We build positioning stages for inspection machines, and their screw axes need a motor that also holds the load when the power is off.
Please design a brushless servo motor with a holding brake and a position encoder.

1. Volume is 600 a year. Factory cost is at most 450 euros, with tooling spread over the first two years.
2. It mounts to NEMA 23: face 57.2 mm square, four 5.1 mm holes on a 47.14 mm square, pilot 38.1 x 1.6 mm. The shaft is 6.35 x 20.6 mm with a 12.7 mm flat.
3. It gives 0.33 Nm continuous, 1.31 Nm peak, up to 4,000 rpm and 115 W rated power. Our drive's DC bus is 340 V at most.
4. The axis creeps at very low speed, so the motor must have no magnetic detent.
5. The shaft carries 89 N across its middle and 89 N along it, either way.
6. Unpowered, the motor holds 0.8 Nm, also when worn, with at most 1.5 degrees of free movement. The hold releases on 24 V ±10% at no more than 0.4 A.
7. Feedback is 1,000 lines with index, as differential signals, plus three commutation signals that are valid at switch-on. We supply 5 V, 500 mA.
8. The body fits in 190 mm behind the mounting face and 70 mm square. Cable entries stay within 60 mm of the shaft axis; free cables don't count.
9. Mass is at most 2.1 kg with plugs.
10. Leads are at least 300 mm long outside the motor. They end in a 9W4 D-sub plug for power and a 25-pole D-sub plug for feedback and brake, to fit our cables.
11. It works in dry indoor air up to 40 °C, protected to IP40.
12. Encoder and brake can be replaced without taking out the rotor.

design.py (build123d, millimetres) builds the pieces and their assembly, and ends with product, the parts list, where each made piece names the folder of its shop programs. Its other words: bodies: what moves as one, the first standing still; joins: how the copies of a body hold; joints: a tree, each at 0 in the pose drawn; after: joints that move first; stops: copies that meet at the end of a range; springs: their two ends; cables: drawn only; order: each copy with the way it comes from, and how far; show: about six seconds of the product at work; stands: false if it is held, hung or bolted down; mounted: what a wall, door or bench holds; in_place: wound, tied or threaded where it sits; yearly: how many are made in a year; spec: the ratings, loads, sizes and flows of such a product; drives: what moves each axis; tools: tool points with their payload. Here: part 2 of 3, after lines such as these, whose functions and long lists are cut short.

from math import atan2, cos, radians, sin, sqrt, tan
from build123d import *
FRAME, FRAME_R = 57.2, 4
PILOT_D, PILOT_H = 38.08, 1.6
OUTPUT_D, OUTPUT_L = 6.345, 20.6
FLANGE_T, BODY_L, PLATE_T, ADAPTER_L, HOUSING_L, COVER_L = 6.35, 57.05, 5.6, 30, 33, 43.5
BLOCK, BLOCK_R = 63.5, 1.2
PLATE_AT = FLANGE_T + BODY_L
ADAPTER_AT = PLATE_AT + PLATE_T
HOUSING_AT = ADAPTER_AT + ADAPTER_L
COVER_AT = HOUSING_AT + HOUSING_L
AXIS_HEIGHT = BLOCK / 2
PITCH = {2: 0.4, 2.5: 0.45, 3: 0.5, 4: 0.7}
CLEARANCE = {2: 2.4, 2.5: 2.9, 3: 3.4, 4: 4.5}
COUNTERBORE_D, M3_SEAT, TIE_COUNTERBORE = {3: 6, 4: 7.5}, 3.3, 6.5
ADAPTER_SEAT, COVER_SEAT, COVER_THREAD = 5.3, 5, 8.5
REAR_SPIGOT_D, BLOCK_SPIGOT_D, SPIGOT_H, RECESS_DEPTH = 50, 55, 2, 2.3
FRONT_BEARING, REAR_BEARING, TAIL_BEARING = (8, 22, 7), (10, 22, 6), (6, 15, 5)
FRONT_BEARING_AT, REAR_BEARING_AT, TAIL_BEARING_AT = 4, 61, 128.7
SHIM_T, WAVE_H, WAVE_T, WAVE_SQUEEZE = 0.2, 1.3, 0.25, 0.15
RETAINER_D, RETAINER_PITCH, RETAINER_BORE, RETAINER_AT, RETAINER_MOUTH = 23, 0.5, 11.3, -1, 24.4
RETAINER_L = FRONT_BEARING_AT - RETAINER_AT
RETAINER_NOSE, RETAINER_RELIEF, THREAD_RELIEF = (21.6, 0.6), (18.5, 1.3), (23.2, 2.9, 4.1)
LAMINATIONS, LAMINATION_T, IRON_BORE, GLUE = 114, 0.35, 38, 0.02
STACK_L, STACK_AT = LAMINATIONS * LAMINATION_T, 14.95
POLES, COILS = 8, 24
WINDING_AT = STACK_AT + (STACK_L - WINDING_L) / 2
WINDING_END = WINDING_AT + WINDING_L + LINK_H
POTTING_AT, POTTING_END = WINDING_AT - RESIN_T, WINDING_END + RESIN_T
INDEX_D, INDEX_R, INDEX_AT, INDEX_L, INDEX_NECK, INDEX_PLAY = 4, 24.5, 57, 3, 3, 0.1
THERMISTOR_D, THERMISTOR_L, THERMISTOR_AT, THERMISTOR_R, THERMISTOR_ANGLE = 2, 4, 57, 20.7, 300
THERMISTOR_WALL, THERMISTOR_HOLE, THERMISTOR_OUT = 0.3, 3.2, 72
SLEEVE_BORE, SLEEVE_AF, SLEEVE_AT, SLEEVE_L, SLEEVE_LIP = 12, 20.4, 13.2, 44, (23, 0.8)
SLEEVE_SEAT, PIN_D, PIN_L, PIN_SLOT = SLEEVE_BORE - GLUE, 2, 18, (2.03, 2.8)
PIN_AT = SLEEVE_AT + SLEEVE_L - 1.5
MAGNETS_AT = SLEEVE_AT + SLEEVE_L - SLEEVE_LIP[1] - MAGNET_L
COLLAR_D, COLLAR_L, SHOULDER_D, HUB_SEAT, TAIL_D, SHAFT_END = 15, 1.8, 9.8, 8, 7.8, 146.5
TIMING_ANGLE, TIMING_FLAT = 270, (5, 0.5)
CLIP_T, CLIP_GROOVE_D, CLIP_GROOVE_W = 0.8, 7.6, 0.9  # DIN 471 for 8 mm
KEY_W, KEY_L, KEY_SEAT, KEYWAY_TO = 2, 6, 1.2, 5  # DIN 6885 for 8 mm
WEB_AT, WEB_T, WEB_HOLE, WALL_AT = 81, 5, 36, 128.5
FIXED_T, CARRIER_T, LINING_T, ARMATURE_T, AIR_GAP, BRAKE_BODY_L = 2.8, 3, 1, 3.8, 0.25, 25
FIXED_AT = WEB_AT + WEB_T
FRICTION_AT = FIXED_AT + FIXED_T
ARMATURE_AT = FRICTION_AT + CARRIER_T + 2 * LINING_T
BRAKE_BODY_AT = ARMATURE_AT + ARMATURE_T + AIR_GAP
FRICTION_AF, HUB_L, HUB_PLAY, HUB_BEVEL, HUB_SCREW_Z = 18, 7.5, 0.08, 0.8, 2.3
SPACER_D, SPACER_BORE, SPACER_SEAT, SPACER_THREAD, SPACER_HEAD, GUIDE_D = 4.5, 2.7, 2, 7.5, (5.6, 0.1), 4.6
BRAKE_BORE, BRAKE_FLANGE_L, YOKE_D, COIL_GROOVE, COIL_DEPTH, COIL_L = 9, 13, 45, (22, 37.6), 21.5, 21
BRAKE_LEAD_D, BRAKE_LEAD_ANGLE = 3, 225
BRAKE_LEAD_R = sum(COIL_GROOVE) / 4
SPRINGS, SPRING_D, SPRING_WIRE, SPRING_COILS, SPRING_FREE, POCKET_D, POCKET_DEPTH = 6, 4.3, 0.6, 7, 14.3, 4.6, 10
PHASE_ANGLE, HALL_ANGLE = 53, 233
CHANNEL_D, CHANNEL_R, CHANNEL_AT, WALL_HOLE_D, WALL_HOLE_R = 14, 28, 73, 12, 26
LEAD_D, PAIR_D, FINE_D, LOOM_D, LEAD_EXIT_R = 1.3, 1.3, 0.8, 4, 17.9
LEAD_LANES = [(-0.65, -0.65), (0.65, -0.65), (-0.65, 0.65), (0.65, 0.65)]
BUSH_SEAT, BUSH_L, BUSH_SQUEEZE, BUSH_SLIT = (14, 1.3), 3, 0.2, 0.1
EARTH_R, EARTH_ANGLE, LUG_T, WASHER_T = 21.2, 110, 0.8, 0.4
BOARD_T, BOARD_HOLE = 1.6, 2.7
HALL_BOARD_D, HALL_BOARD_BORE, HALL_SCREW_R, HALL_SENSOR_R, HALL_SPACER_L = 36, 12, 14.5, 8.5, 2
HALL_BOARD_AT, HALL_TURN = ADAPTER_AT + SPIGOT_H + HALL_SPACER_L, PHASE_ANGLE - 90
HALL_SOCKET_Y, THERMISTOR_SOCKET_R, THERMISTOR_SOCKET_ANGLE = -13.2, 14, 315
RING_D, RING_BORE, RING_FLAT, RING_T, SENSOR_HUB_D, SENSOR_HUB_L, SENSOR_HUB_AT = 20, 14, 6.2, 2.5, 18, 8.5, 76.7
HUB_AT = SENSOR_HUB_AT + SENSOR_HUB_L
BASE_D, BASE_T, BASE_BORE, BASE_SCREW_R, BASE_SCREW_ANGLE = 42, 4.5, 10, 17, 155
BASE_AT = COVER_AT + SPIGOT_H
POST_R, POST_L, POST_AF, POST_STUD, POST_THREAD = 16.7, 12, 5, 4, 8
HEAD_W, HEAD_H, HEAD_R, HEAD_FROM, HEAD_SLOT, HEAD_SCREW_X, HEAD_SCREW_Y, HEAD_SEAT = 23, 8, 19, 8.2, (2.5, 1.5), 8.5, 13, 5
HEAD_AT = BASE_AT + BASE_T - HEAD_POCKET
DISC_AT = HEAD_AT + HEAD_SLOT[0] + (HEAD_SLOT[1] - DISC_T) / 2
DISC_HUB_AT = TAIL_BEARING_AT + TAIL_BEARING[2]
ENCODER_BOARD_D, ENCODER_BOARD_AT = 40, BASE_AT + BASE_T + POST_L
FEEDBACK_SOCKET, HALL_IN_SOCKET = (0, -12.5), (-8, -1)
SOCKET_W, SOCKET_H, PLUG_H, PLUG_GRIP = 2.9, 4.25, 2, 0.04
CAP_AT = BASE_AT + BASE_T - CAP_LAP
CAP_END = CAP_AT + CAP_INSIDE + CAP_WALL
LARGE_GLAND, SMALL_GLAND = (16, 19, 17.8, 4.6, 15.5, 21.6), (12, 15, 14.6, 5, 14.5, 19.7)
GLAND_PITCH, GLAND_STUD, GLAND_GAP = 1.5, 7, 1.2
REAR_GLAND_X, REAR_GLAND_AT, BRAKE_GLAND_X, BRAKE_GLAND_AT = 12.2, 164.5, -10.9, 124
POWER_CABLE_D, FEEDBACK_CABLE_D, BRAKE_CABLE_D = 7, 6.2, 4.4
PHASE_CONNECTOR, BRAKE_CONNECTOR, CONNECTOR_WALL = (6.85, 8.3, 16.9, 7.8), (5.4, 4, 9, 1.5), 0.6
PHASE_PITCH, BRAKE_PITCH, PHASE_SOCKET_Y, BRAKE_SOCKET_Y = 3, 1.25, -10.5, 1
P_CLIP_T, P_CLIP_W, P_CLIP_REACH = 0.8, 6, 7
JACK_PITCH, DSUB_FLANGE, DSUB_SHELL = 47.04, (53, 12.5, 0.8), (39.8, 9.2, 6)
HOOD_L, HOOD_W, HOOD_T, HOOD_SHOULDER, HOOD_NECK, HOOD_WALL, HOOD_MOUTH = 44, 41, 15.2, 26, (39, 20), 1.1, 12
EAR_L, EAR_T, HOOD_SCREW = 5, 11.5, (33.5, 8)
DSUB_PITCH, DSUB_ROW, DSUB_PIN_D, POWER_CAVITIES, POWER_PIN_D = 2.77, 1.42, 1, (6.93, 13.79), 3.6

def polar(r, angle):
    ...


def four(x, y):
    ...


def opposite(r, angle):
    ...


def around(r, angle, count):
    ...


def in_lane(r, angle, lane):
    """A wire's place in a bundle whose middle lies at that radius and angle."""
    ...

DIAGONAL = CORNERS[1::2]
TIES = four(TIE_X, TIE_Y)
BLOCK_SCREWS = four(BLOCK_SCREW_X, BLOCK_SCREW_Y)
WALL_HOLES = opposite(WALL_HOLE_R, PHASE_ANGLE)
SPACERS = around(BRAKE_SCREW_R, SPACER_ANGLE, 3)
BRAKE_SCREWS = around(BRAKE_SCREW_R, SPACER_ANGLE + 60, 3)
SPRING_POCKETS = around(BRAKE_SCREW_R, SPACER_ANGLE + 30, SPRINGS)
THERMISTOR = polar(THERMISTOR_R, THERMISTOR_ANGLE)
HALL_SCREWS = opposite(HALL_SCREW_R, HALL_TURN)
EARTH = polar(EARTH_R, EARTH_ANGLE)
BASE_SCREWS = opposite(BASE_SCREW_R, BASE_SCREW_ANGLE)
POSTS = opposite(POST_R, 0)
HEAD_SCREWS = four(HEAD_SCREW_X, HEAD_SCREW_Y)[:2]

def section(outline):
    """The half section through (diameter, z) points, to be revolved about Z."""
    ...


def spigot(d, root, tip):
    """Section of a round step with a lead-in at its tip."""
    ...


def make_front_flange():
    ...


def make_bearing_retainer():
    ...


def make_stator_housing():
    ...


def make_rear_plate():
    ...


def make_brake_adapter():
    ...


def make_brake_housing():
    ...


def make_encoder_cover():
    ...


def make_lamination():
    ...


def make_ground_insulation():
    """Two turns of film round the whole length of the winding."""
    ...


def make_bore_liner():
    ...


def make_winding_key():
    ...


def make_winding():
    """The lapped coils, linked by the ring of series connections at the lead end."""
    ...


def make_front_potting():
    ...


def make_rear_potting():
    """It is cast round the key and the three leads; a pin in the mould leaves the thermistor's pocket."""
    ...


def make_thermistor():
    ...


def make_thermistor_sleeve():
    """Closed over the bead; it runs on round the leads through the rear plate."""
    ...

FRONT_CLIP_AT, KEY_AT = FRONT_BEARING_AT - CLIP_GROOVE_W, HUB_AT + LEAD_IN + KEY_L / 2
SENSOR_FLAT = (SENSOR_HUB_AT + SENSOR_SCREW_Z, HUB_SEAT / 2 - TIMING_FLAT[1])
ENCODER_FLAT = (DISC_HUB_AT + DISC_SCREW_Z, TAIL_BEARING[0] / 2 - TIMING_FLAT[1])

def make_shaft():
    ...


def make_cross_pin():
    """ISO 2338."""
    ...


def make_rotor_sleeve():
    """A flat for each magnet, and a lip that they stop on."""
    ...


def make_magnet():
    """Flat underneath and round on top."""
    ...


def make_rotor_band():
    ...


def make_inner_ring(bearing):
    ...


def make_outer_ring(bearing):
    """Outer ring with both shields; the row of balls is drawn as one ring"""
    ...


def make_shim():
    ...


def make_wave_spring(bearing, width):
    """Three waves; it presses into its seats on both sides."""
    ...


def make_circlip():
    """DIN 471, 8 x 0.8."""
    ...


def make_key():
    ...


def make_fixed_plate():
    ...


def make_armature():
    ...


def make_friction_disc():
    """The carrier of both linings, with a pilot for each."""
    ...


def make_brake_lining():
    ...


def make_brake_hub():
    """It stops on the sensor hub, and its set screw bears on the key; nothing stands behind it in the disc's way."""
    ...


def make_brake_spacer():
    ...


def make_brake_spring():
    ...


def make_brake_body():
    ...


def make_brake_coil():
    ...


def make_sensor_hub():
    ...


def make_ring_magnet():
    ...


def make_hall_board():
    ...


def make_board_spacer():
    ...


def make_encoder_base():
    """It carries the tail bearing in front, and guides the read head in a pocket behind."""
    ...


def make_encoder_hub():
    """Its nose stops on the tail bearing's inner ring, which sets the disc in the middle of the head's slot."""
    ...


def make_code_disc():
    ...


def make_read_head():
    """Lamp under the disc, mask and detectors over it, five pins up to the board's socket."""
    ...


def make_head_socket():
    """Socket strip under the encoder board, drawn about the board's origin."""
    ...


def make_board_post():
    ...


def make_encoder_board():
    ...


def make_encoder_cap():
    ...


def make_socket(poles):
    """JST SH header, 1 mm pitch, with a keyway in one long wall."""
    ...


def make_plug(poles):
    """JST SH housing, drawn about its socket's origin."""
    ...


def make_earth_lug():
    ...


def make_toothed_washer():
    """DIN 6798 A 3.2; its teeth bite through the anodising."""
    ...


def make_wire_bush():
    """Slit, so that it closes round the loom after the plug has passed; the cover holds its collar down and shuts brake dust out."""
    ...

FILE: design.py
def make_p_clip():
    """Drawn about its screw, as it closes round the phase socket."""
    width, depth, _, _ = PHASE_CONNECTOR
    with BuildPart() as clip:
        with BuildSketch(Plane.XZ):
            with Locations((P_CLIP_W / 2, 0)):
                Rectangle(P_CLIP_REACH, 2 * P_CLIP_T, align=(Align.MAX, Align.MIN))
            with Locations((-P_CLIP_REACH, depth / 2 + P_CLIP_T)):
                RectangleRounded(width + 2 * P_CLIP_T, depth + 2 * P_CLIP_T, P_CLIP_T)
                Rectangle(width - PLUG_GRIP, depth - PLUG_GRIP, mode=Mode.SUBTRACT)
        extrude(amount=P_CLIP_W / 2, both=True)
        Hole(CLEARANCE[2.5] / 2)
    return clip.part


def connector_nose(size, grip=0):
    """The section that plug and socket share; one corner is cut off as the key."""
    width, depth, _, _ = size
    with BuildSketch(mode=Mode.PRIVATE) as nose:
        Rectangle(width - 2 * CONNECTOR_WALL, depth - 2 * CONNECTOR_WALL + grip)
        chamfer(nose.vertices().sort_by(Axis((0, 0, 0), (1, 1, 0)))[-1], width / 6)
    return nose.sketch


def make_inline_socket(size):
    """Its wires enter at z = 0."""
    width, depth, length, _ = size
    with BuildPart() as socket:
        Box(width, depth, length, align=(Align.CENTER, Align.CENTER, Align.MIN))
        extrude(Pos(0, 0, length) * connector_nose(size), -length / 3, mode=Mode.SUBTRACT)
    return socket.part


def make_inline_plug(size):
    """Drawn about its socket's origin."""
    width, depth, length, back = size
    with BuildPart() as plug:
        with Locations((0, 0, length)):
            Box(width, depth, back, align=(Align.CENTER, Align.CENTER, Align.MIN))
        extrude(Pos(0, 0, length) * connector_nose(size, PLUG_GRIP), -length / 3)
    return plug.part


# Glands, ties and plugs

def hexagon(af, z0, z1):
    """A hexagon with its corners turned off at both ends."""
    with BuildPart(mode=Mode.PRIVATE) as nut:
        with BuildSketch(Plane.XY.offset(z0)):
            RegularPolygon(af / 2, 6, major_radius=False)
        extrude(amount=z1 - z0)
        face, corner, bevel = 0.97 * af, 1.12 * af, 0.04 * af
        revolve(section([(0, z0), (face, z0), (corner, z0 + bevel), (corner, z1 - bevel), (face, z1), (0, z1)]), Axis.Z, mode=Mode.INTERSECT)
    return nut.part


def make_gland_body(size):
    thread, af, _, collar, nut, _ = size
    with BuildPart() as body:
        revolve(spigot(thread, 0, -GLAND_STUD), Axis.Z)
        add(hexagon(af, 0, collar))
        revolve(spigot(thread, collar, nut - 1), Axis.Z)
        Hole(thread / 2 - 3)
        with Locations((0, 0, nut)):
            Hole(thread / 2 - 1.5, nut - collar - 4)
    return body.part


def make_gland_nut(size):
    thread, af, dome, collar, nut, top = size
    with BuildPart() as cap:
        with Locations((0, 0, nut)):
            Cylinder(dome / 2, top - nut, align=(Align.CENTER, Align.CENTER, Align.MIN))
        fillet(cap.edges().group_by(Axis.Z)[-1], dome / 5)
        add(hexagon(af, collar + GLAND_GAP, nut))
        revolve(section([(0, 0), (thread, 0), (thread, nut - 0.5), (thread - 3, nut + 1), (thread - 3, top - 2.5), (thread - 6.5, top - 1.5), (thread - 6, top), (0, top)]), Axis.Z, mode=Mode.SUBTRACT)
    return cap.part


def make_gland_seal(size, cable):
    thread, _, _, collar, _, top = size
    with BuildPart() as seal:
        revolve(section([(cable, collar + 4), (thread - 3, collar + 4), (thread - 3, top - 2.5), (thread - 6.5, top - 1.5), (cable, top - 1.5)]), Axis.Z)
    return seal.part


def make_cable_tie():
    """Round the feedback cable at the origin and the brake cable beside it."""
    apart, band, width = (FEEDBACK_CABLE_D + BRAKE_CABLE_D) / 2, 0.9, 2.5
    with BuildPart() as tie:
        for grow, mode in ((band, Mode.ADD), (0, Mode.SUBTRACT)):
            big, small = FEEDBACK_CABLE_D / 2 + grow, BRAKE_CABLE_D / 2 + grow
            lean = (big - small) / apart
            rise = sqrt(1 - lean ** 2)
            with BuildSketch():
                with BuildLine():
                    near = ThreePointArc((big * lean, big * rise), (-big, 0), (big * lean, -big * rise))
                    far = ThreePointArc((apart + small * lean, small * rise), (apart + small, 0), (apart + small * lean, -small * rise))
                    Line(near @ 0, far @ 0)
                    Line(near @ 1, far @ 1)
                make_face()
            extrude(amount=width / 2, both=True, mode=mode)
        with BuildSketch(Plane.YZ.offset(-FEEDBACK_CABLE_D / 2 - 0.2)):
            RectangleRounded(4.4, 4.4, 1)
        extrude(amount=-3.4)
    return tie.part


def hood_outline(inset):
    neck_at, neck_w = HOOD_NECK
    side = [(inset, HOOD_W / 2 - inset), (HOOD_SHOULDER - inset / 2, HOOD_W / 2 - inset), (neck_at - inset / 2, neck_w / 2 - inset), (HOOD_L - inset, neck_w / 2 - inset)]
    with BuildSketch(mode=Mode.PRIVATE) as outline:
        Polygon(*[(x, -y) for x, y in side], *side[::-1], align=None)
    return outline.sketch


def make_hood_half(nuts):
    """x runs from the connector's flange to the cable; the halves meet at z = 0. One takes the screws' heads, the other their nuts."""
    top, (screw_x, screw_y) = HOOD_T / 2, HOOD_SCREW
    with BuildPart() as hood:
        extrude(hood_outline(0), top)
        fillet(hood.edges().group_by(Axis.Z)[-1], HOOD_WALL)
        with BuildSketch(Plane.YZ):
            Trapezoid(DSUB_FLANGE[0], EAR_T / 2, 85, align=(Align.CENTER, Align.MIN))
        extrude(amount=EAR_L)
        extrude(hood_outline(HOOD_WALL), top - HOOD_WALL, mode=Mode.SUBTRACT)
        with Locations((screw_x, screw_y), (screw_x, -screw_y)):
            Cylinder(3, top - HOOD_WALL, align=(Align.CENTER, Align.CENTER, Align.MIN))
            Hole(1.3)
        with BuildSketch(Plane.XY.offset(top)):
            with Locations((screw_x, screw_y), (screw_x, -screw_y)):
                if nuts:
                    RegularPolygon(2.5, 6)
                else:
                    Circle(2.3)
        extrude(amount=-2, mode=Mode.SUBTRACT)
        with BuildSketch(Plane.XY.offset(top)):
            with Locations((HOOD_SHOULDER / 2 + 2, 0)):
                RectangleRounded(14, 20, 1)
            for side in (1, -1):
                with Locations(*[(x, side * (HOOD_W / 2 - 5)) for x in (6, 14, 22)]):
                    RegularPolygon(2.4, 4)
        extrude(amount=-0.3, mode=Mode.SUBTRACT)
        with BuildSketch(Plane.YZ):
            Rectangle(DSUB_SHELL[0] - 1.5, DSUB_SHELL[1])
            with Locations(opposite(JACK_PITCH / 2, 0)):
                Circle(1.5)
        extrude(amount=EAR_L, mode=Mode.SUBTRACT)
        with BuildSketch(Plane.YZ.offset(HOOD_L)):
            Circle(HOOD_MOUTH / 2)
        extrude(amount=-2 * HOOD_WALL, mode=Mode.SUBTRACT)
    return hood.part


def make_dsub_insert(pins):
    """Flange, D shell and pins, with the insulator behind. pins: their places for each diameter."""
    (flange_w, flange_h, flange_t), (shell_w, shell_h, shell_l) = DSUB_FLANGE, DSUB_SHELL
    with BuildPart() as insert:
        with BuildSketch(Plane.YZ):
            RectangleRounded(flange_w, flange_h, 1)
            with Locations(opposite(JACK_PITCH / 2, 0)):
                Circle(1.5, mode=Mode.SUBTRACT)
        extrude(amount=-flange_t)
        with BuildSketch(Plane.YZ.offset(-flange_t)) as shell:
            Trapezoid(shell_w + 1, shell_h, 80, rotation=180)
            fillet(shell.vertices(), 2.6)
            offset(amount=-0.4, mode=Mode.SUBTRACT)
            for d, spots in pins.items():
                with Locations(spots):
                    Circle(d / 2)
        extrude(amount=-shell_l)
        with BuildSketch(Plane.YZ):
            RectangleRounded(shell_w - 1.5, shell_h, 2)
        extrude(amount=4)
    return insert.part


def make_jack_post():
    """Hexagon post with its stud through the ear, and saddle clip and nut behind."""
    front, saddle = -DSUB_FLANGE[2], EAR_L + 0.6
    with BuildPart() as post:
        with BuildSketch(Plane.YZ.offset(front)):
            RegularPolygon(4.75 / 2, 6, major_radius=False)
            Circle(1.1, mode=Mode.SUBTRACT)
        extrude(amount=-4.8)
        with BuildSketch(Plane.YZ.offset(front)):
            Circle(1.4)
        extrude(amount=12.5)
        with BuildSketch(Plane.XZ):
            half = [(saddle + 0.7, 3.4), (EAR_L + 0.7, 4.6), (EAR_L + 0.7, 5.7), (EAR_L, 5.7), (EAR_L, 4.3), (saddle, 3.1)]
            Polygon(*half, *[(x, -z) for x, z in half[::-1]], align=None)
        extrude(amount=2.6, both=True)
        with BuildSketch(Plane.YZ.offset(saddle + 0.7)):
            Circle(2.6)
        extrude(amount=0.7)
        with BuildSketch(Plane.YZ.offset(saddle + 1.4)):
            RegularPolygon(4.75 / 2, 6, major_radius=False, rotation=30)
        extrude(amount=1.7)
    return post.part


def make_hood_screw():
    with BuildPart() as screw:
        Cylinder(1.25, HOOD_T - 4)
        with Locations((0, 0, HOOD_T / 2 - 1.1)):
            Cylinder(2.1, 1.8)
        with Locations((0, 0, HOOD_T / 2)):
            Box(3, 0.6, 2, mode=Mode.SUBTRACT)
        with BuildSketch(Plane.XY.offset(2 - HOOD_T / 2)):
            RegularPolygon(2.4, 6)
        extrude(amount=-1.7)
    return screw.part


def make_hood_grommet(cables):
    """cables: each one's place across the mouth, and its diameter."""
    with BuildPart() as grommet:
        with BuildSketch(Plane.YZ.offset(HOOD_L)):
            Circle(HOOD_MOUTH / 2)
            for y, d in cables:
                with Locations((y, 0)):
                    Circle(d / 2 - 0.1, mode=Mode.SUBTRACT)
        extrude(amount=-4)
    return grommet.part


# Standard screws

def make_screw(size, length, head_d, head_h, crown, key):
    with BuildPart() as screw:
        tip = 0.12 * size
        revolve(section([(0, -length), (size - 2 * tip, -length), (size, tip - length), (size, 0), (head_d, 0), (head_d, head_h), (0, head_h)]), Axis.Z)
        fillet(screw.edges().group_by(Axis.Z)[-1], crown)
        with BuildSketch(Plane.XY.offset(head_h)):
            if key:
                RegularPolygon(key / 2, 6, major_radius=False)
            else:
                Rectangle(size, size / 4)
                Rectangle(size / 4, size)
        extrude(amount=-0.55 * head_h, mode=Mode.SUBTRACT)
    return screw.part


def make_cap_screw(size, length):
    """ISO 4762."""
    head_d, key = {2: (3.8, 1.5), 3: (5.5, 2.5), 4: (7, 3)}[size]
    return make_screw(size, length, head_d, size, size / 10, key)


def make_pan_screw(size, length):
    """ISO 7045."""
    head_d, head_h = {2.5: (5, 2.1), 3: (5.6, 2.4)}[size]
    return make_screw(size, length, head_d, head_h, head_h / 2, 0)


def make_countersunk_screw(length):
    """ISO 10642, M2.5."""
    size, head_d = 2.5, SPACER_HEAD[0]
    tip, head_h = 0.12 * size, (head_d - size) / 2
    with BuildPart() as screw:
        revolve(section([(0, -length), (size - 2 * tip, -length), (size, tip - length), (size, -head_h), (head_d, 0), (0, 0)]), Axis.Z)
        with BuildSketch():
            RegularPolygon(1.5 / 2, 6, major_radius=False)
        extrude(amount=-0.7 * head_h, mode=Mode.SUBTRACT)
    return screw.part


def make_set_screw(length):
    """ISO 4026, M3."""
    with BuildPart() as screw:
        revolve(spigot(3, 0, -length), Axis.Z)
        with BuildSketch():
            RegularPolygon(1.5 / 2, 6, major_radius=False)
        extrude(amount=-0.4 * length, mode=Mode.SUBTRACT)
    return screw.part


# Places in the product

def at(station, spot=(0, 0), turn=0):
    """A piece's place on the motor's axis, or at a spot beside it."""
    return Plane((0, station, AXIS_HEIGHT), x_dir=(-1, 0, 0), z_dir=(0, 1, 0)).location * Pos(*spot) * Rot(0, 0, turn)


def point(station, spot=(0, 0)):
    return list(at(station, spot).position)


def set_screw_at(station, tip, length):
    """On the shaft's timing line, with its tip that far from the axis."""
    return at(station, turn=TIMING_ANGLE) * Pos(tip + length, 0) * RADIAL


FROM_FRONT, UPRIGHT, RADIAL = Rot(180, 0, 0), Rot(-90, 0, 0), Rot(0, 90, 0)
POWER_GLAND = at(REAR_GLAND_AT, (REAR_GLAND_X, FRAME / 2)) * UPRIGHT
FEEDBACK_GLAND = at(REAR_GLAND_AT, (-REAR_GLAND_X, FRAME / 2)) * UPRIGHT
BRAKE_GLAND = at(BRAKE_GLAND_AT, (BRAKE_GLAND_X, BLOCK / 2)) * UPRIGHT
HALL_FACE = at(HALL_BOARD_AT + BOARD_T, turn=HALL_TURN)
HALL_OUT = HALL_FACE * Pos(0, HALL_SOCKET_Y + SOCKET_H / 2, SOCKET_W / 2) * Rot(90, 0, 0)
THERMISTOR_IN = HALL_FACE * Rot(0, 0, THERMISTOR_SOCKET_ANGLE - 90) * Pos(0, THERMISTOR_SOCKET_R)
FEEDBACK_OUT = at(ENCODER_BOARD_AT + BOARD_T, FEEDBACK_SOCKET)
HALL_IN = at(ENCODER_BOARD_AT + BOARD_T, HALL_IN_SOCKET, 90)
EARTH_LUG = at(ADAPTER_AT + SPIGOT_H + WASHER_T, EARTH, EARTH_ANGLE - 98)
PHASE_SOCKET = at(CAP_END + P_CLIP_T + PHASE_CONNECTOR[1] / 2, (POST_R - P_CLIP_REACH, PHASE_SOCKET_Y)) * UPRIGHT
BRAKE_SOCKET = at(BRAKE_BODY_AT + BRAKE_BODY_L + BRAKE_CONNECTOR[1] / 2, (BRAKE_GLAND_X, BRAKE_SOCKET_Y)) * UPRIGHT
FEEDBACK_PLUG = Pos(-56.5, 191.5, 7.3) * Rot(0, 0, 13) * Rot(0, -13, 0)
POWER_PLUG = FEEDBACK_PLUG * Pos(6.5, 4.2, 16.6) * Rot(0, 0, -14) * Rot(-4, 0, 0)
FEEDBACK_MOUTH = [(2.2, FEEDBACK_CABLE_D), (-3.1, BRAKE_CABLE_D)]
TIE_PLACES = [Plane((12.3, 164, 93.2), x_dir=(0.1, -1, 0), z_dir=(0.08, 0.02, 1)).location, Plane((66.6, 113, 54.5), x_dir=(0.6, -0.8, 0.12), z_dir=(-0.2, 0, 1)).location]
FEEDBACK_PINS = {DSUB_PIN_D: [(k * DSUB_PITCH / 2, DSUB_ROW * (-1) ** k) for k in range(-12, 13)]}
POWER_PINS = {DSUB_PIN_D: [(k * DSUB_PITCH / 2, -DSUB_ROW * (-1) ** k) for k in range(-2, 3)], POWER_PIN_D: [spot for x in POWER_CAVITIES for spot in opposite(x, 0)]}


if __name__ == "__main__":
    lamination, magnet, lining = make_lamination(), make_magnet(), make_brake_lining()
    spacer, spring, tie = make_brake_spacer(), make_brake_spring(), make_cable_tie()
    board_spacer, board_post, jack_post, hood_screw = make_board_spacer(), make_board_post(), make_jack_post(), make_hood_screw()
    gland_body, gland_nut, hall_plug, board_screw = make_gland_body(LARGE_GLAND), make_gland_nut(LARGE_GLAND), make_plug(6), make_pan_screw(2.5, 8)
    tie_screw, adapter_screw, housing_screw, cover_screw = make_cap_screw(3, 65), make_cap_screw(4, 30), make_cap_screw(3, 35), make_cap_screw(4, 45)
    brake_screw, spacer_screw, base_screw, head_screw = make_cap_screw(3, 8), make_countersunk_screw(20), make_cap_screw(3, 10), make_cap_screw(2, 8)
    upper_hood, lower_hood = make_hood_half(False), make_hood_half(True)
    jacks = [Pos(0, y) for y in (JACK_PITCH / 2, -JACK_PITCH / 2)]
    hood_screws = [Pos(HOOD_SCREW[0], y) for y in (HOOD_SCREW[1], -HOOD_SCREW[1])]
    assembly = Compound(children=[
        at(FLANGE_T) * make_stator_housing(),  # Stator housing-1
        at(0) * make_front_flange(),  # Front flange-1
        at(RETAINER_AT) * make_bearing_retainer(),  # Bearing retainer-1
        at(PLATE_AT) * make_rear_plate(),  # Rear plate-1
        at(ADAPTER_AT) * make_brake_adapter(),  # Brake adapter-1
        at(HOUSING_AT) * make_brake_housing(),  # Brake housing-1
        at(COVER_AT) * make_encoder_cover(),  # Encoder cover-1
        *[at(M3_SEAT, spot, 20 * k) * FROM_FRONT * tie_screw for k, spot in enumerate(TIES)],  # Tie screw
        *[at(HOUSING_AT - ADAPTER_SEAT, spot) * adapter_screw for spot in DIAGONAL],  # Adapter screw
        *[at(COVER_AT - M3_SEAT, spot) * housing_screw for spot in BLOCK_SCREWS],  # Housing screw
        *[at(COVER_AT + COVER_L - COVER_SEAT, spot) * cover_screw for spot in DIAGONAL],  # Cover screw
        *[at(STACK_AT + k * LAMINATION_T) * lamination for k in range(LAMINATIONS)],  # Lamination
        at(WINDING_AT) * make_ground_insulation(),  # Ground insulation-1
        at(WINDING_AT, turn=PHASE_ANGLE) * make_winding(),  # Stator winding-1
        at(POTTING_AT) * make_bore_liner(),  # Bore liner-1
        at(INDEX_AT, turn=HALL_ANGLE) * make_winding_key(),  # Winding key-1
        at(0) * make_front_potting(),  # Front potting-1
        at(0) * make_rear_potting(),  # Rear potting-1
        at(THERMISTOR_AT, THERMISTOR) * make_thermistor(),  # Thermistor-1
        at(THERMISTOR_AT, THERMISTOR) * make_thermistor_sleeve(),  # Thermistor sleeve-1
        at(0) * make_shaft(),  # Shaft-1
        at(PIN_AT, turn=TIMING_ANGLE) * Pos(-PIN_L / 2, 0) * RADIAL * make_cross_pin(),  # Cross pin-1
        at(SLEEVE_AT, turn=TIMING_ANGLE) * make_rotor_sleeve(),  # Rotor sleeve-1
        *[at(MAGNETS_AT, turn=360 / POLES * k) * magnet for k in range(POLES)],  # Magnet
        at(MAGNETS_AT) * make_rotor_band(),  # Rotor band-1
        at(FRONT_BEARING_AT) * make_inner_ring(FRONT_BEARING),  # Front bearing inner ring-1
        at(FRONT_BEARING_AT) * make_outer_ring(FRONT_BEARING),  # Front bearing outer ring-1
        at(REAR_BEARING_AT) * make_inner_ring(REAR_BEARING),  # Rear bearing inner ring-1
        at(REAR_BEARING_AT) * make_outer_ring(REAR_BEARING),  # Rear bearing outer ring-1
        at(TAIL_BEARING_AT) * make_inner_ring(TAIL_BEARING),  # Tail bearing inner ring-1
        at(TAIL_BEARING_AT) * make_outer_ring(TAIL_BEARING),  # Tail bearing outer ring-1
        at(REAR_BEARING_AT + REAR_BEARING[2]) * make_shim(),  # Shim-1
        at(REAR_BEARING_AT + REAR_BEARING[2] + SHIM_T) * make_wave_spring(REAR_BEARING, 2),  # Rear wave spring-1
        at(TAIL_BEARING_AT + TAIL_BEARING[2]) * make_wave_spring(TAIL_BEARING, 1.2),  # Tail wave spring-1
        at(FRONT_CLIP_AT + (CLIP_GROOVE_W - CLIP_T) / 2) * make_circlip(),  # Circlip-1
        at(KEY_AT, turn=TIMING_ANGLE) * Pos(HUB_SEAT / 2 - KEY_SEAT, 0) * make_key(),  # Key-1
        at(HUB_AT, turn=TIMING_ANGLE) * make_brake_hub(),  # Brake hub-1
        set_screw_at(HUB_AT + HUB_SCREW_Z, HUB_SEAT / 2 - KEY_SEAT + KEY_W, 4) * make_set_screw(4),  # Brake set screw-1
        at(FIXED_AT) * make_fixed_plate(),  # Brake plate-1
        at(FRICTION_AT + LINING_T, turn=TIMING_ANGLE) * make_friction_disc(),  # Friction disc-1
        *[at(station) * lining for station in (FRICTION_AT, ARMATURE_AT - LINING_T)],  # Brake lining
        at(ARMATURE_AT) * make_armature(),  # Brake armature-1
        *[at(FRICTION_AT, spot) * spacer for spot in SPACERS],  # Brake spacer
        *[at(FIXED_AT + SPACER_HEAD[1], spot) * FROM_FRONT * spacer_screw for spot in SPACERS],  # Spacer screw
        *[at(BRAKE_BODY_AT - AIR_GAP, spot) * spring for spot in SPRING_POCKETS],  # Brake spring
        at(BRAKE_BODY_AT) * make_brake_body(),  # Brake body-1

        at(BRAKE_BODY_AT + COIL_DEPTH - COIL_L) * make_brake_coil(),  # Brake coil-1
        *[at(WEB_AT, spot) * FROM_FRONT * brake_screw for spot in BRAKE_SCREWS],  # Brake screw
        BRAKE_SOCKET * make_inline_socket(BRAKE_CONNECTOR),  # Brake socket-1
        BRAKE_SOCKET * make_inline_plug(BRAKE_CONNECTOR),  # Brake plug-1
        *[at(HALL_BOARD_AT - HALL_SPACER_L, spot) * board_spacer for spot in HALL_SCREWS],  # Board spacer
        at(HALL_BOARD_AT, turn=HALL_TURN) * make_hall_board(),  # Hall board-1
        *[at(HALL_BOARD_AT + BOARD_T, spot) * board_screw for spot in HALL_SCREWS],  # Board screw
        *[place * make_socket(6) for place in (HALL_OUT, HALL_IN)],  # Hall socket
        *[place * hall_plug for place in (HALL_OUT, HALL_IN)],  # Hall plug
        THERMISTOR_IN * make_socket(2),  # Thermistor socket-1
        THERMISTOR_IN * make_plug(2),  # Thermistor plug-1
        at(SENSOR_HUB_AT, turn=TIMING_ANGLE) * make_sensor_hub(),  # Sensor hub-1
        at(SENSOR_HUB_AT, turn=TIMING_ANGLE) * make_ring_magnet(),  # Ring magnet-1
        set_screw_at(*SENSOR_FLAT, 4) * make_set_screw(4),  # Sensor set screw-1
        EARTH_LUG * Pos(0, 0, -WASHER_T) * make_toothed_washer(),  # Toothed lock washer-1
        EARTH_LUG * make_earth_lug(),  # Earth lug-1
        EARTH_LUG * Pos(0, 0, LUG_T) * make_pan_screw(3, 6),  # Earth screw-1
        *[at(COVER_AT - BUSH_SEAT[1], spot) * make_wire_bush() for spot in WALL_HOLES],  # Wire grommet
        at(BASE_AT) * make_encoder_base(),  # Encoder base-1
        *[at(BASE_AT + BASE_T, spot) * base_screw for spot in BASE_SCREWS],  # Base screw
        at(DISC_HUB_AT, turn=TIMING_ANGLE) * make_encoder_hub(),  # Encoder hub-1
        at(DISC_AT) * make_code_disc(),  # Code disc-1
        set_screw_at(*ENCODER_FLAT, 3) * make_set_screw(3),  # Encoder set screw-1
        at(HEAD_AT) * make_read_head(),  # Read head-1
        *[at(HEAD_AT + HEAD_SEAT, spot) * head_screw for spot in HEAD_SCREWS],  # Head screw
        *[at(BASE_AT + BASE_T, spot) * board_post for spot in POSTS],  # Board post
        at(ENCODER_BOARD_AT) * make_encoder_board(),  # Encoder board-1
        at(ENCODER_BOARD_AT) * make_head_socket(),  # Head socket-1
        FEEDBACK_OUT * make_socket(12),  # Signal socket-1
        FEEDBACK_OUT * make_plug(12),  # Signal plug-1
        at(CAP_AT) * make_encoder_cap(),  # Encoder cap-1
        at(CAP_END, POSTS[0]) * make_p_clip(),  # Connector clip-1
        *[at(station, spot) * make_pan_screw(2.5, 12) for station, spot in zip((CAP_END + 2 * P_CLIP_T, CAP_END), POSTS)],  # Cap screw
        PHASE_SOCKET * make_inline_socket(PHASE_CONNECTOR),  # Phase socket-1
        PHASE_SOCKET * make_inline_plug(PHASE_CONNECTOR),  # Phase plug-1
        *[place * Rot(0, 0, turn) * gland_body for place, turn in ((POWER_GLAND, 30), (FEEDBACK_GLAND, 15))],  # Large gland body
        *[place * Rot(0, 0, turn) * gland_nut for place, turn in ((POWER_GLAND, 30), (FEEDBACK_GLAND, 10))],  # Large gland nut
        POWER_GLAND * make_gland_seal(LARGE_GLAND, POWER_CABLE_D),  # Power gland seal-1
        FEEDBACK_GLAND * make_gland_seal(LARGE_GLAND, FEEDBACK_CABLE_D),  # Feedback gland seal-1
        BRAKE_GLAND * Rot(0, 0, 15) * make_gland_body(SMALL_GLAND),  # Small gland body-1
        BRAKE_GLAND * Rot(0, 0, 10) * make_gland_nut(SMALL_GLAND),  # Small gland nut-1
        BRAKE_GLAND * make_gland_seal(SMALL_GLAND, BRAKE_CABLE_D),  # Brake gland seal-1
        *[place * tie for place in TIE_PLACES],  # Cable tie
        *[plug * upper_hood for plug in (FEEDBACK_PLUG, POWER_PLUG)],  # Upper hood
        *[plug * Rot(180, 0, 0) * lower_hood for plug in (FEEDBACK_PLUG, POWER_PLUG)],  # Lower hood
        *[plug * place * jack_post for plug in (FEEDBACK_PLUG, POWER_PLUG) for place in jacks],  # Jack post
        *[plug * place * hood_screw for plug in (FEEDBACK_PLUG, POWER_PLUG) for place in hood_screws],  # Hood screw
        FEEDBACK_PLUG * make_dsub_insert(FEEDBACK_PINS),  # Feedback connector-1
        POWER_PLUG * make_dsub_insert(POWER_PINS),  # Power connector-1
        FEEDBACK_PLUG * make_hood_grommet(FEEDBACK_MOUTH),  # Feedback grommet-1
        POWER_PLUG * make_hood_grommet([(0, POWER_CABLE_D)]),  # Power grommet-1
    ])


def copies(name, count):
    return [f"{name}-{k + 1}" for k in range(count)]


def made(folder, material, finish, **more):
    return {"folder": folder, "material": material, "finish": finish, **more}


def bought(name, material, finish, **more):
    return {"bought": name, "material": material, "finish": finish, **more}


def thread(male, d, pitch, z0, z1):
    return {"male": male, "d": d, "pitch": pitch, "from": [0, 0, z0], "to": [0, 0, z1]}


def gland_threads(size):
    """The body's two threads and the nut's."""
    d, _, _, collar, nut, _ = size
    return [thread(True, d, GLAND_PITCH, 0, -GLAND_STUD), thread(True, d, GLAND_PITCH, collar, nut - 1), thread(False, d, GLAND_PITCH, collar + GLAND_GAP, nut - 0.5)]


def cable(d, finish, points, leaves, arrives):
    """Through the points on the frame, each passed in the mean direction of the two legs that meet there."""
    points = [Vector(*p) for p in points]
    between = [(b - a).normalized() + (c - b).normalized() for a, b, c in zip(points, points[1:], points[2:])]
    ways = [Vector(*leaves), *between, Vector(*arrives)]
    return {"d": d, "finish": finish, "through": [["frame", list(p), list(way.normalized())] for p, way in zip(points, ways)]}


def on(place, x=0, y=0, z=0):
    return list((place * Pos(x, y, z)).position)


def way_of(place, x=0, y=0, z=0):
    return list(Vector(on(place, x, y, z)) - place.position)


def outer_cable(d, finish, gland, size, run, plug, y):
    start = [on(gland, z=z) for z in (-GLAND_STUD, size[-1] / 2, size[-1])]
    return cable(d, finish, [*start, *run, *[on(plug, x, y) for x in (HOOD_L + 3, HOOD_L - 4, 4)]], UP, way_of(plug, -1))


UP, DOWN, FORWARD, REARWARD = [0, 0, 1], [0, 0, -1], [0, -1, 0], [0, 1, 0]
POWER_RUN = [(-11.6, 164, 92), (-9, 162, 102), (-3, 157, 111), (6, 151, 115), (17, 146, 116), (29.5, 143, 114), (45, 141, 109), (60.5, 139, 99.5), (74.5, 137, 89), (87, 135, 75), (97.5, 133, 59), (103.5, 133.5, 43.5), (104.5, 131, 27.5), (101.5, 130, 17), (95, 130.5, 9.5), (86.5, 132.5, 5), (75, 137.5, 4), (67.5, 143, 4), (56.5, 155, 9.5), (43, 168, 14), (32, 186, 22.5), (12.5, 197, 33)]
FEEDBACK_RUN = [on(TIE_PLACES[0]), (14, 164, 105), (17, 160, 115), (22, 152, 122.5), (27, 143, 126), (32.5, 134, 124.5), (38.5, 126, 116.5), (47, 120, 102.5), (56, 116, 86), (63, 114, 68), on(TIE_PLACES[1]), (71, 107.5, 35), (73.5, 108, 20), (74.5, 114.5, 10.5), (71.5, 123.5, 4.5), (65, 135, 3.5), (55, 149, 4), (46, 176.5, 4.5), (29.5, 195, 13.5), (10.5, 204.5, 21.5)]
BRAKE_RUN = [(10.2, 126, 86.5), (8.8, 132, 89), (9, 143, 87.5), (11, 154, 87.5), on(TIE_PLACES[0], 5.3), (15, 158.8, 101.5), (19, 156.5, 109.5), (25.5, 154.5, 117), (31.5, 149, 123), (36, 142, 125.5), (41.5, 134, 124), (48.5, 127, 116), (55.5, 121, 102), (60.5, 116, 87.5), (65.5, 110.5, 71), on(TIE_PLACES[1], 5.3), (74, 109.5, 41.5), (78, 108, 25.5), (79, 108.5, 13.5), (76, 111.5, 6.5), (71, 116.5, 3), (63, 124.5, 3), (53.5, 139, 5), (41, 168.5, 6.5), (27.5, 189.5, 13), (10, 199, 21)]
LEAD_COLOURS, LOOM_FINISH = ["black plastic", "red plastic", "white plastic", "green plastic"], "#d9cfae rubber"
PHASE_POLES, PHASE_LOOP = [four(PHASE_PITCH / 2, PHASE_PITCH / 2)[k] for k in (0, 1, 3, 2)], 11.5
HALL_LANES = around(0.75, 30, 3)[::-1]
# The looms' ways as station and radius: out of the resin, and along the brake through the grommet
PHASE_RISE = [(POTTING_END, LEAD_EXIT_R), (69, 18.7), (73, 21.3), (77, 25), (WEB_AT, 27.3)]
LOOM_RUN = [(FIXED_AT + 1, CHANNEL_R + 0.3), (HOUSING_AT, CHANNEL_R + 0.3), (BRAKE_BODY_AT + BRAKE_FLANGE_L, CHANNEL_R + 0.3), (WALL_AT - 4, WALL_HOLE_R), (COVER_AT, WALL_HOLE_R), (CAP_AT + 4, WALL_HOLE_R - 0.3)]


def along(way, angle, lane=(0, 0)):
    """A wire's points in its lane, which lies square to the way."""
    leans = [0] + [atan2(r1 - r0, s1 - s0) for (s0, r0), (s1, r1) in zip(way, way[2:])] + [0]
    return [point(station - lane[0] * sin(lean), in_lane(r, angle, (lane[0] * cos(lean), lane[1]))) for (station, r), lean in zip(way, leans)]


def loom(way, angle):
    """Silicone-glass sleeving of 4 kV round a bundle of leads."""
    return cable(LOOM_D, LOOM_FINISH, along(way, angle), REARWARD, REARWARD)


def motor_lead(k):
    """Three phases from the coils and the earth from its lug, past the brake and up into the phase socket. The earth enters the sleeve through a slit."""
    lane, (x, y) = LEAD_LANES[k], PHASE_POLES[k]
    if k < 3:
        start, leaves = along([(WINDING_END, LEAD_EXIT_R), *PHASE_RISE[1:], *LOOM_RUN], PHASE_ANGLE, lane), REARWARD
    else:
        start, leaves = [on(EARTH_LUG, 9, 0, 1.5), point(74.5, polar(22.5, 72)), point(79, polar(27, 57)), *along(LOOM_RUN, PHASE_ANGLE, lane)], way_of(EARTH_LUG, 1)
    rim = point(CAP_END - 5, in_lane(WALL_HOLE_R - 0.5, PHASE_ANGLE - 10, lane))
    pole, drop = Vector(x, y), Vector(PHASE_LOOP - x / 2, y / 2)
    half = (drop - pole) / 2
    turn = [on(PHASE_SOCKET, *(pole + half * (1 + ahead) - Vector(0, 0, half.length * down))) for ahead, down in (polar(1, a) for a in range(0, 181, 45))]
    loop = [on(PHASE_SOCKET, drop.X, drop.Y, z) for z in (19, 3)] + turn
    return cable(LEAD_D, LEAD_COLOURS[k], [*start, rim, *loop], leaves, UP)


def power_core(k):
    x, y = PHASE_POLES[k]
    return cable(LEAD_D, LEAD_COLOURS[k], [on(POWER_GLAND, x, y, -GLAND_STUD), on(PHASE_SOCKET, x, y, sum(PHASE_CONNECTOR[2:]))], DOWN, DOWN)


def signal_pair(k, colour):
    pin, side, top = 2 * k - 5, (-1) ** k, SOCKET_H + PLUG_H
    return cable(PAIR_D, f"{colour} plastic", [on(FEEDBACK_GLAND, 0.4 * pin, 0.7 * side, -GLAND_STUD), point(166 - side / 2, (0.7 * pin - 4, 4)), on(FEEDBACK_OUT, pin, 6, top + 8), on(FEEDBACK_OUT, pin, 0, top)], DOWN, FORWARD)


def hall_pair(k, colour):
    """One of three twisted pairs: supply, Hall A and B, Hall C and thermistor."""
    pin, top = 2 * (k - 1), SOCKET_H + PLUG_H
    run = along([(WEB_AT - 1, CHANNEL_R - 2), *LOOM_RUN, (CAP_END, WALL_HOLE_R - 0.5)], HALL_ANGLE, HALL_LANES[k])
    return cable(PAIR_D, f"{colour} plastic", [on(HALL_OUT, pin, 0, top), *run, point(CAP_END + 10 + pin, (-12, -12)), on(HALL_IN, pin, 0, top)], way_of(HALL_OUT, z=1), FORWARD)


def thermistor_lead(side):
    lane, top = (0.45 * side, 0), SOCKET_H + PLUG_H
    rise = [point(station, in_lane(THERMISTOR_R, THERMISTOR_ANGLE, lane)) for station in (THERMISTOR_AT + THERMISTOR_L, THERMISTOR_OUT - 1, THERMISTOR_OUT + 1)]
    loop = [on(THERMISTOR_IN, x, y + 0.45 * side, z) for x, y, z in ((-7.5, 1.5, top), (-3.5, 0.5, top + 3))]
    return cable(FINE_D, "yellow plastic", [*rise, *loop, on(THERMISTOR_IN, side / 2, 0, top)], REARWARD, FORWARD)


def brake_lead(side, colour):
    spot = polar(BRAKE_LEAD_R, BRAKE_LEAD_ANGLE + 2 * side)
    run = [point(BRAKE_BODY_AT + depth, spot) for depth in (COIL_DEPTH, BRAKE_BODY_L)]
    return cable(FINE_D, f"{colour} plastic", [*run, on(BRAKE_SOCKET, side * BRAKE_PITCH / 2, -1.5, -7.5), on(BRAKE_SOCKET, side * BRAKE_PITCH / 2)], REARWARD, UP)


def brake_core(side, colour):
    x = side * BRAKE_PITCH / 2
    return cable(FINE_D, f"{colour} plastic", [on(BRAKE_GLAND, x, 0, -GLAND_STUD), on(BRAKE_SOCKET, x, 0, sum(BRAKE_CONNECTOR[2:]))], DOWN, DOWN)


def put(names, way, travel, **more):
    return {"put": [names] if isinstance(names, str) else names, "from": way, "travel": travel, **more}


def one_by_one(names, way, travel):
    return [put(name, way, travel) for name in names]


def outward(angle):
    return way_of(at(0), *polar(1, angle))


def bearing(name):
    return [f"{name} bearing inner ring-1", f"{name} bearing outer ring-1"]


def dsub(k, name):
    return [f"{name} connector-1", f"{name} grommet-1", f"Upper hood-{k + 1}", f"Lower hood-{k + 1}", *[f"{part}-{2 * k + n}" for part in ("Jack post", "Hood screw") for n in (1, 2)]]


ALUMINIUM, ANODISED, BLACK_ANODISED = "aluminium 6061-T6", "anodised aluminium", "#34343a anodised"
WINDING = "slotless lap winding on glass-fibre sleeve, wrapped in polyimide, 8 poles, 3 phases, 9.4 ohm, 340 V, 1.6 A"
GLAND_M16, GLAND_M12, DSUB = "cable gland M16 x 1.5 with cap nut and seal", "cable gland M12 x 1.5 with cap nut and seal", "D-sub plug size B with metal hood"
POTTING, PTC = "ceramic-filled epoxy potting resin", "PTC winding thermistor 100 C in a closed sleeve, 4 kV"
STACK, MAGNETS = copies("Lamination", LAMINATIONS), copies("Magnet", POLES)
MIDDLE = point(0)

product = {
    "name": "Slotless brushless servo motor with brake and encoder, NEMA 23",
    "yearly": 600,
    "pieces": {
        "Stator housing": made("stator_housing", "aluminium 6063-T6", BLACK_ANODISED),
        "Front flange": made("front_flange", ALUMINIUM, ANODISED, threads=[thread(False, RETAINER_D, RETAINER_PITCH, -PILOT_H, THREAD_RELIEF[1])]),
        "Bearing retainer": made("bearing_retainer", "stainless steel 303", "stainless steel", threads=[thread(True, RETAINER_D, RETAINER_PITCH, 0, RETAINER_L - RETAINER_NOSE[1])]),
        "Rear plate": made("rear_plate", ALUMINIUM, ANODISED),
        "Brake adapter": made("brake_adapter", ALUMINIUM, ANODISED),
        "Brake housing": made("brake_housing", ALUMINIUM, ANODISED),
        "Encoder cover": made("encoder_cover", ALUMINIUM, ANODISED),
        "Lamination": made("lamination", "electrical steel M270-35A", "steel"),
        "Shaft": made("shaft", "stainless steel 303", "stainless steel"),
        "Rotor sleeve": made("rotor_sleeve", "free-cutting steel 11SMnPb30", "steel"),
        "Brake hub": made("brake_hub", "steel C45", "blackened steel"),
        "Brake plate": made("brake_plate", "mild steel S235", "nickel"),
        "Brake armature": made("brake_armature", "mild steel S235", "nickel"),
        "Friction disc": made("friction_disc", "aluminium 7075-T6", "aluminium"),
        "Brake spacer": made("brake_spacer", "stainless steel 303", "stainless steel"),
        "Brake spring": made("brake_spring", "spring steel", "steel"),
        "Brake body": made("brake_body", "free-cutting steel 11SMnPb30", "zinc steel"),
        "Sensor hub": made("sensor_hub", ALUMINIUM, "aluminium"),
        "Hall board": made("hall_board", "FR4", "green plastic"),
        "Encoder base": made("encoder_base", ALUMINIUM, BLACK_ANODISED),
        "Encoder hub": made("encoder_hub", ALUMINIUM, "aluminium"),
        "Encoder board": made("encoder_board", "FR4", "green plastic"),
        "Encoder cap": made("encoder_cap", "PC", "black plastic"),
        "Stator winding": bought(WINDING, "copper", "copper", grams=95),
        "Bore liner": bought(WINDING, "glass-fibre epoxy", "#b9b27a plastic", grams=3.3),
        "Ground insulation": bought(WINDING, "polyimide", "#c77a1a plastic", grams=1.4),
        "Winding key": bought(WINDING, "glass-fibre epoxy", "#b9b27a plastic", grams=0.1),
        "Front potting": bought(POTTING, "epoxy resin", "#2b3038 plastic", grams=10),
        "Rear potting": bought(POTTING, "epoxy resin", "#2b3038 plastic", grams=11),
        "Thermistor": bought(PTC, "ceramic", "blue plastic", grams=0.1),
        "Thermistor sleeve": bought(PTC, "polyimide", "#c77a1a plastic", grams=0.1),
        "Magnet": bought("neodymium magnet N42SH, 43 x 8.3 x 3.5, round top, 150 C", "neodymium", "nickel", grams=8.7),
        "Rotor band": bought("aramid cord, wetted with epoxy resin", "aramid cord", "#d2b03c plastic", grams=1.5),
        **{f"{name} bearing {ring} ring": {"bought": f"BEARING {size}"} for name, size in (("Front", 608), ("Rear", 6900), ("Tail", 696)) for ring in ("inner", "outer")},
        "Shim": bought("bearing shim 17 x 22 x 0.2", "spring steel", "steel"),
        "Rear wave spring": bought("wave spring for 22 mm bearings, 35 N", "spring steel", "blackened steel", flexible=True),
        "Tail wave spring": bought("wave spring for 15 mm bearings, 10 N", "spring steel", "blackened steel", flexible=True),
        "Circlip": bought("circlip DIN 471 8 x 0.8", "spring steel", "blackened steel", flexible=True),
        "Key": bought("parallel key DIN 6885 A 2 x 2 x 6", "steel C45", "steel"),
        "Cross pin": {"bought": "ISO2338 2x18"},
        "Brake lining": bought("moulded brake lining ring 38 x 31 x 1, dry, friction value 0.4", "resin-bonded friction compound", "#4a4038 plastic", grams=0.7),
        "Brake coil": bought("bobbin coil 24 V 7.5 W, 2050 turns of 0.236 mm, 76 ohm, 155 C", "copper", "copper", grams=78),
        "Ring magnet": bought("ring magnet 20 x 14 x 2.5, 8 poles, D bore", "bonded neodymium", "dark grey plastic", grams=2.4),
        "Code disc": bought("glass code disc 25.4, 1000 lines with index", "glass", "chrome", grams=0.5),
        "Read head": bought("optical encoder read head 5 V, 1000 lines, A B Z, 100 C", "PC", "black plastic", grams=3),
        "Head socket": bought("socket strip, 2.54 mm pitch, 5 poles, 5 mm high", "PBT-GF30 V0", "black plastic"),
        "Board spacer": bought("nylon spacer 5 x 2.7 x 2", "PA6", "white plastic"),
        "Board post": bought("hexagon standoff M2.5 x 12, 5 across flats, male and female", "brass", "brass", threads=[thread(True, 2.5, PITCH[2.5], 0, -POST_STUD), thread(False, 2.5, PITCH[2.5], POST_L, POST_L - POST_THREAD)]),
        **{f"{name} {part}": bought(f"JST SH {part}, {poles} poles", "PA6", "#ece6d4 plastic") for name, poles in (("Hall", 6), ("Thermistor", 2), ("Signal", 12)) for part in ("socket", "plug")},
        "Earth lug": bought("ring terminal M3, 0.5 mm2", "copper", "tin"),
        "Toothed lock washer": bought("toothed lock washer DIN 6798 A 3.2", "spring steel", "zinc steel"),
        "Wire grommet": bought("slit grommet for a 12 mm hole and a 4 mm cable", "rubber EPDM", "black rubber"),
        "Connector clip": bought("nylon P-clip 9.5", "PA6", "black plastic", flexible=True),
        # The latches of these two connectors are not drawn
        **{f"Phase {part}": bought(f"wire-to-wire {part}, 3 mm pitch, 2 x 2 poles, 600 V 8.5 A", "PBT-GF30 V0", "black plastic") for part in ("socket", "plug")},
        **{f"Brake {part}": bought(f"wire-to-wire {part}, 1.25 mm pitch, 2 poles, 125 V 1 A", "PA6 V0", "#ece6d4 plastic") for part in ("socket", "plug")},
        "Large gland body": bought(GLAND_M16, "PA6", "black plastic", threads=gland_threads(LARGE_GLAND)[:2]),
        "Large gland nut": bought(GLAND_M16, "PA6", "black plastic", threads=gland_threads(LARGE_GLAND)[2:]),
        "Power gland seal": bought(GLAND_M16, "rubber NBR", "black rubber"),
        "Feedback gland seal": bought(GLAND_M16, "rubber NBR", "black rubber"),
        "Small gland body": bought(GLAND_M12, "PA6", "black plastic", threads=gland_threads(SMALL_GLAND)[:2]),
        "Small gland nut": bought(GLAND_M12, "PA6", "black plastic", threads=gland_threads(SMALL_GLAND)[2:]),
        "Brake gland seal": bought(GLAND_M12, "rubber NBR", "black rubber"),
        "Cable tie": bought("cable tie 2.5 mm", "PA6", "black plastic"),
        "Upper hood": bought(DSUB, "zinc", "nickel", grams=19),
        "Lower hood": bought(DSUB, "zinc", "nickel", grams=19),
        "Jack post": bought(DSUB, "steel", "zinc steel"),
        "Hood screw": bought(DSUB, "steel", "zinc steel"),
        "Feedback connector": bought(DSUB, "steel", "brass", grams=8),
        "Power connector": bought(DSUB, "steel", "tin", grams=11),
        "Feedback grommet": bought(DSUB, "rubber NBR", "black rubber"),
        "Power grommet": bought(DSUB, "rubber NBR", "black rubber"),
        "Tie screw": {"bought": "ISO4762 M3x65", "finish": "zinc steel"},
        "Adapter screw": {"bought": "ISO4762 M4x30", "finish": "zinc steel"},
        "Housing screw": {"bought": "ISO4762 M3x35", "finish": "zinc steel"},
        "Cover screw": {"bought": "ISO4762 M4x45", "finish": "zinc steel"},
        "Brake screw": {"bought": "ISO4762 M3x8"},
        "Spacer screw": {"bought": "ISO10642 M2.5x20"},
        "Base screw": {"bought": "ISO4762 M3x10"},
        "Head screw": {"bought": "ISO4762 M2x8"},
        # Brass, because steel heads so near the ring magnet would cause detent
        "Board screw": bought("ISO7045 M2.5x8", "brass", "brass"),
        "Cap screw": {"bought": "ISO7045 M2.5x12"},
        "Earth screw": {"bought": "ISO7045 M3x6"},
        "Sensor set screw": {"bought": "ISO4026 M3x4"},
        "Brake set screw": {"bought": "ISO4026 M3x4"},
        "Encoder set screw": {"bought": "ISO4026 M3x3"},
    },
    "bodies": {
        "frame": ["Stator housing-1"],
        # The friction disc also floats 0.1 along its hub when the brake is released
        "rotor": ["Shaft-1", "Cross pin-1", "Rotor sleeve-1", *MAGNETS, "Rotor band-1", *[bearing(name)[0] for name in ("Front", "Rear", "Tail")], "Circlip-1",
                  "Key-1", "Brake hub-1", "Brake set screw-1", "Friction disc-1", *copies("Brake lining", 2),
                  "Sensor hub-1", "Ring magnet-1", "Sensor set screw-1", "Encoder hub-1", "Code disc-1", "Encoder set screw-1"],
        "armature": ["Brake armature-1"],
    },
    "joins": [
        *[[sheet, "Stator housing-1", "glue"] for sheet in STACK],
        *[[a, b, "glue"] for a, b in zip(STACK, STACK[1:])],
        ["Ground insulation-1", STACK[0], "glue"],
        *[[potting, other, "glue"] for potting in ("Front potting-1", "Rear potting-1") for other in ("Stator housing-1", "Stator winding-1")],
        ["Thermistor sleeve-1", "Rear potting-1", "glue"],
        ["Cross pin-1", "Shaft-1", "press"],
        ["Rotor sleeve-1", "Shaft-1", "glue"],
        *[[magnet, "Rotor sleeve-1", "glue"] for magnet in MAGNETS],
        *[["Rotor band-1", magnet, "glue"] for magnet in MAGNETS],
        # The tail bearing slides on, and lies between a shoulder and the encoder hub, so that the brake comes off without a puller
        *[[bearing(name)[0], "Shaft-1", "press"] for name in ("Front", "Rear")],
        ["Circlip-1", "Shaft-1", "snap"],
        *[[lining, "Friction disc-1", "glue"] for lining in copies("Brake lining", 2)],
        ["Brake coil-1", "Brake body-1", "glue"],
        *[[grommet, "Brake housing-1", "press"] for grommet in copies("Wire grommet", 2)],
        ["Ring magnet-1", "Sensor hub-1", "glue"],
        # Flexible UV-curing adhesive, 0.05 thick, on the hub's flange only; the gap round the pilot stays dry
        ["Code disc-1", "Encoder hub-1", "glue"],
        *[[part, board, "solder"] for board, parts in (("Hall board-1", ["Hall socket-1", "Thermistor socket-1"]), ("Encoder board-1", ["Hall socket-2", "Signal socket-1", "Head socket-1"])) for part in parts],
        *[[socket.replace("socket", "plug"), socket, "press"] for socket in ("Hall socket-1", "Hall socket-2", "Thermistor socket-1", "Signal socket-1", "Phase socket-1", "Brake socket-1")],
        ["Head socket-1", "Read head-1", "press"],
        ["Brake socket-1", "Brake body-1", "glue"],
        ["Connector clip-1", "Phase socket-1", "clamp"],
    ],
    "joints": [
        {"name": "shaft", "type": "hinge", "on": "frame", "moves": "rotor", "at": MIDDLE, "axis": FORWARD, "after": {"brake": AIR_GAP}},
        # The brake coil draws the armature back; wear of the disc lengthens the stroke to 0.4 at most
        {"name": "brake", "type": "slide", "on": "frame", "moves": "armature", "at": point(ARMATURE_AT), "axis": REARWARD, "range": [0, AIR_GAP]},
    ],
    "stops": [
        {"joint": "brake", "at": 0, "between": ["Brake armature-1", "Brake lining-2"]},
        {"joint": "brake", "at": AIR_GAP, "between": ["Brake armature-1", "Brake body-1"]},
    ],
    "springs": [{"copy": name, "from": ["armature", point(BRAKE_BODY_AT - AIR_GAP, spot)], "to": ["frame", point(BRAKE_BODY_AT + POCKET_DEPTH, spot)]} for name, spot in zip(copies("Brake spring", SPRINGS), SPRING_POCKETS)],
    "drives": [
        {"joint": "shaft", "by": ["Stator winding-1", MAGNETS[0]], "rated": 0.33, "peak": 1.31, "speed": 24000, "brake": True},
    ],
    "tools": [{"on": "Shaft-1", "at": point(-OUTPUT_L / 2), "payload_kg": 9}],
    # The drive in the machine's cabinet feeds and fuses every rail, and holds the stop circuit and the brake's suppressor.
    # Phases A, B, C: 340 V DC bus at most, 1.6 A rms, 8.1 A peak; power plug A1 to A3, power cable, phase connector, 0.5 mm2 leads, winding.
    # Earth: contact A4 of the power plug, to its own screw in the rear plate.
    # Brake: 24 V, 0.3 A; feedback plug pins 25 and 13, brake cable, brake connector, coil.
    # Logic: 5 V, 0.15 A; pins 3 and 21, feedback cable, encoder board, and on by the Hall lead to the Hall board.
    # Encoder A, B and index from the line driver: pins 14 and 15, 17 and 18, 7 and 6. Hall A, B, C: pins 10, 5, 11. Thermistor: pin 2.
    # Each twisted pair is drawn as one wire
    "cables": [
        outer_cable(POWER_CABLE_D, "#3c3c42 rubber", POWER_GLAND, LARGE_GLAND, POWER_RUN, POWER_PLUG, 0),
        outer_cable(FEEDBACK_CABLE_D, "black rubber", FEEDBACK_GLAND, LARGE_GLAND, FEEDBACK_RUN, FEEDBACK_PLUG, FEEDBACK_MOUTH[0][0]),
        outer_cable(BRAKE_CABLE_D, "#bdb5ab plastic", BRAKE_GLAND, SMALL_GLAND, BRAKE_RUN, FEEDBACK_PLUG, FEEDBACK_MOUTH[1][0]),
        loom(PHASE_RISE + LOOM_RUN, PHASE_ANGLE),
        loom(LOOM_RUN, HALL_ANGLE),
        *[motor_lead(k) for k in range(4)],
        *[power_core(k) for k in range(4)],
        *[signal_pair(k, colour) for k, colour in enumerate(("red", "blue", "green", "yellow", "white", "orange"))],
        *[hall_pair(k, colour) for k, colour in enumerate(("red", "grey", "brown"))],
        *[thermistor_lead(side) for side in (1, -1)],
        *[wire(side, colour) for wire in (brake_lead, brake_core) for side, colour in ((1, "red"), (-1, "black"))],
    ],
    # The leads of thermistor and brake coil pass their holes with bare crimp contacts, which then latch into their housings.
    # Every other lead is finished and tested with its plugs before it is fitted. The phase socket (10.8 across its corners) and the
    # Hall plug (8.5) pass the rear plate's slot, the channels beside the brake and the 12 mm holes in the housing's wall.
    # The three outer cables carry their glands loose, and their inner plugs go in through the glands' tapped holes.
    "order": [
        {"put": ["Stator housing-1"]},
        {"group": "stack", "steps": [{"put": STACK[:1]}, *one_by_one(STACK[1:], REARWARD, 5)]},
        put("@stack", REARWARD, 55),
        put(["Stator winding-1", "Bore liner-1", "Ground insulation-1", "Winding key-1"], REARWARD, 65),
        {"put": ["Front potting-1"], "in_place": "poured"},
        {"put": ["Rear potting-1"], "in_place": "poured"},
        # The stator is then tested at 2 kV against the housing, and at 4 kV against the thermistor
        put(["Thermistor-1", "Thermistor sleeve-1"], REARWARD, 12),
        {"group": "rotor", "steps": [
            {"put": ["Shaft-1"]},
            put("Cross pin-1", outward(TIMING_ANGLE), 20),
            put("Rotor sleeve-1", FORWARD, 85),
            *[put(name, outward(360 / POLES * k), 10) for k, name in enumerate(MAGNETS)],
            # The banded rotor is balanced in two planes, with epoxy putty in the open ends of the gaps between its magnets
            {"put": ["Rotor band-1"], "in_place": "wound"},
            put(bearing("Rear"), REARWARD, 90),
            {"group": "flange", "steps": [{"put": ["Front flange-1"]}, put(bearing("Front"), FORWARD, 15)]},
            put("@flange", FORWARD, 40),
            put("Circlip-1", FORWARD, 30),
            put("Bearing retainer-1", FORWARD, 30),
        ]},
        put("@rotor", FORWARD, 145),
        put("Shim-1", REARWARD, 85),
        put("Rear wave spring-1", REARWARD, 85),
        put("Rear plate-1", REARWARD, 90),
        put(copies("Tie screw", 4), FORWARD, 75),
        put("Toothed lock washer-1", REARWARD, 10),
        put("Earth lug-1", REARWARD, 10),
        put("Earth screw-1", REARWARD, 10),
        put(copies("Board spacer", 2), REARWARD, 10),
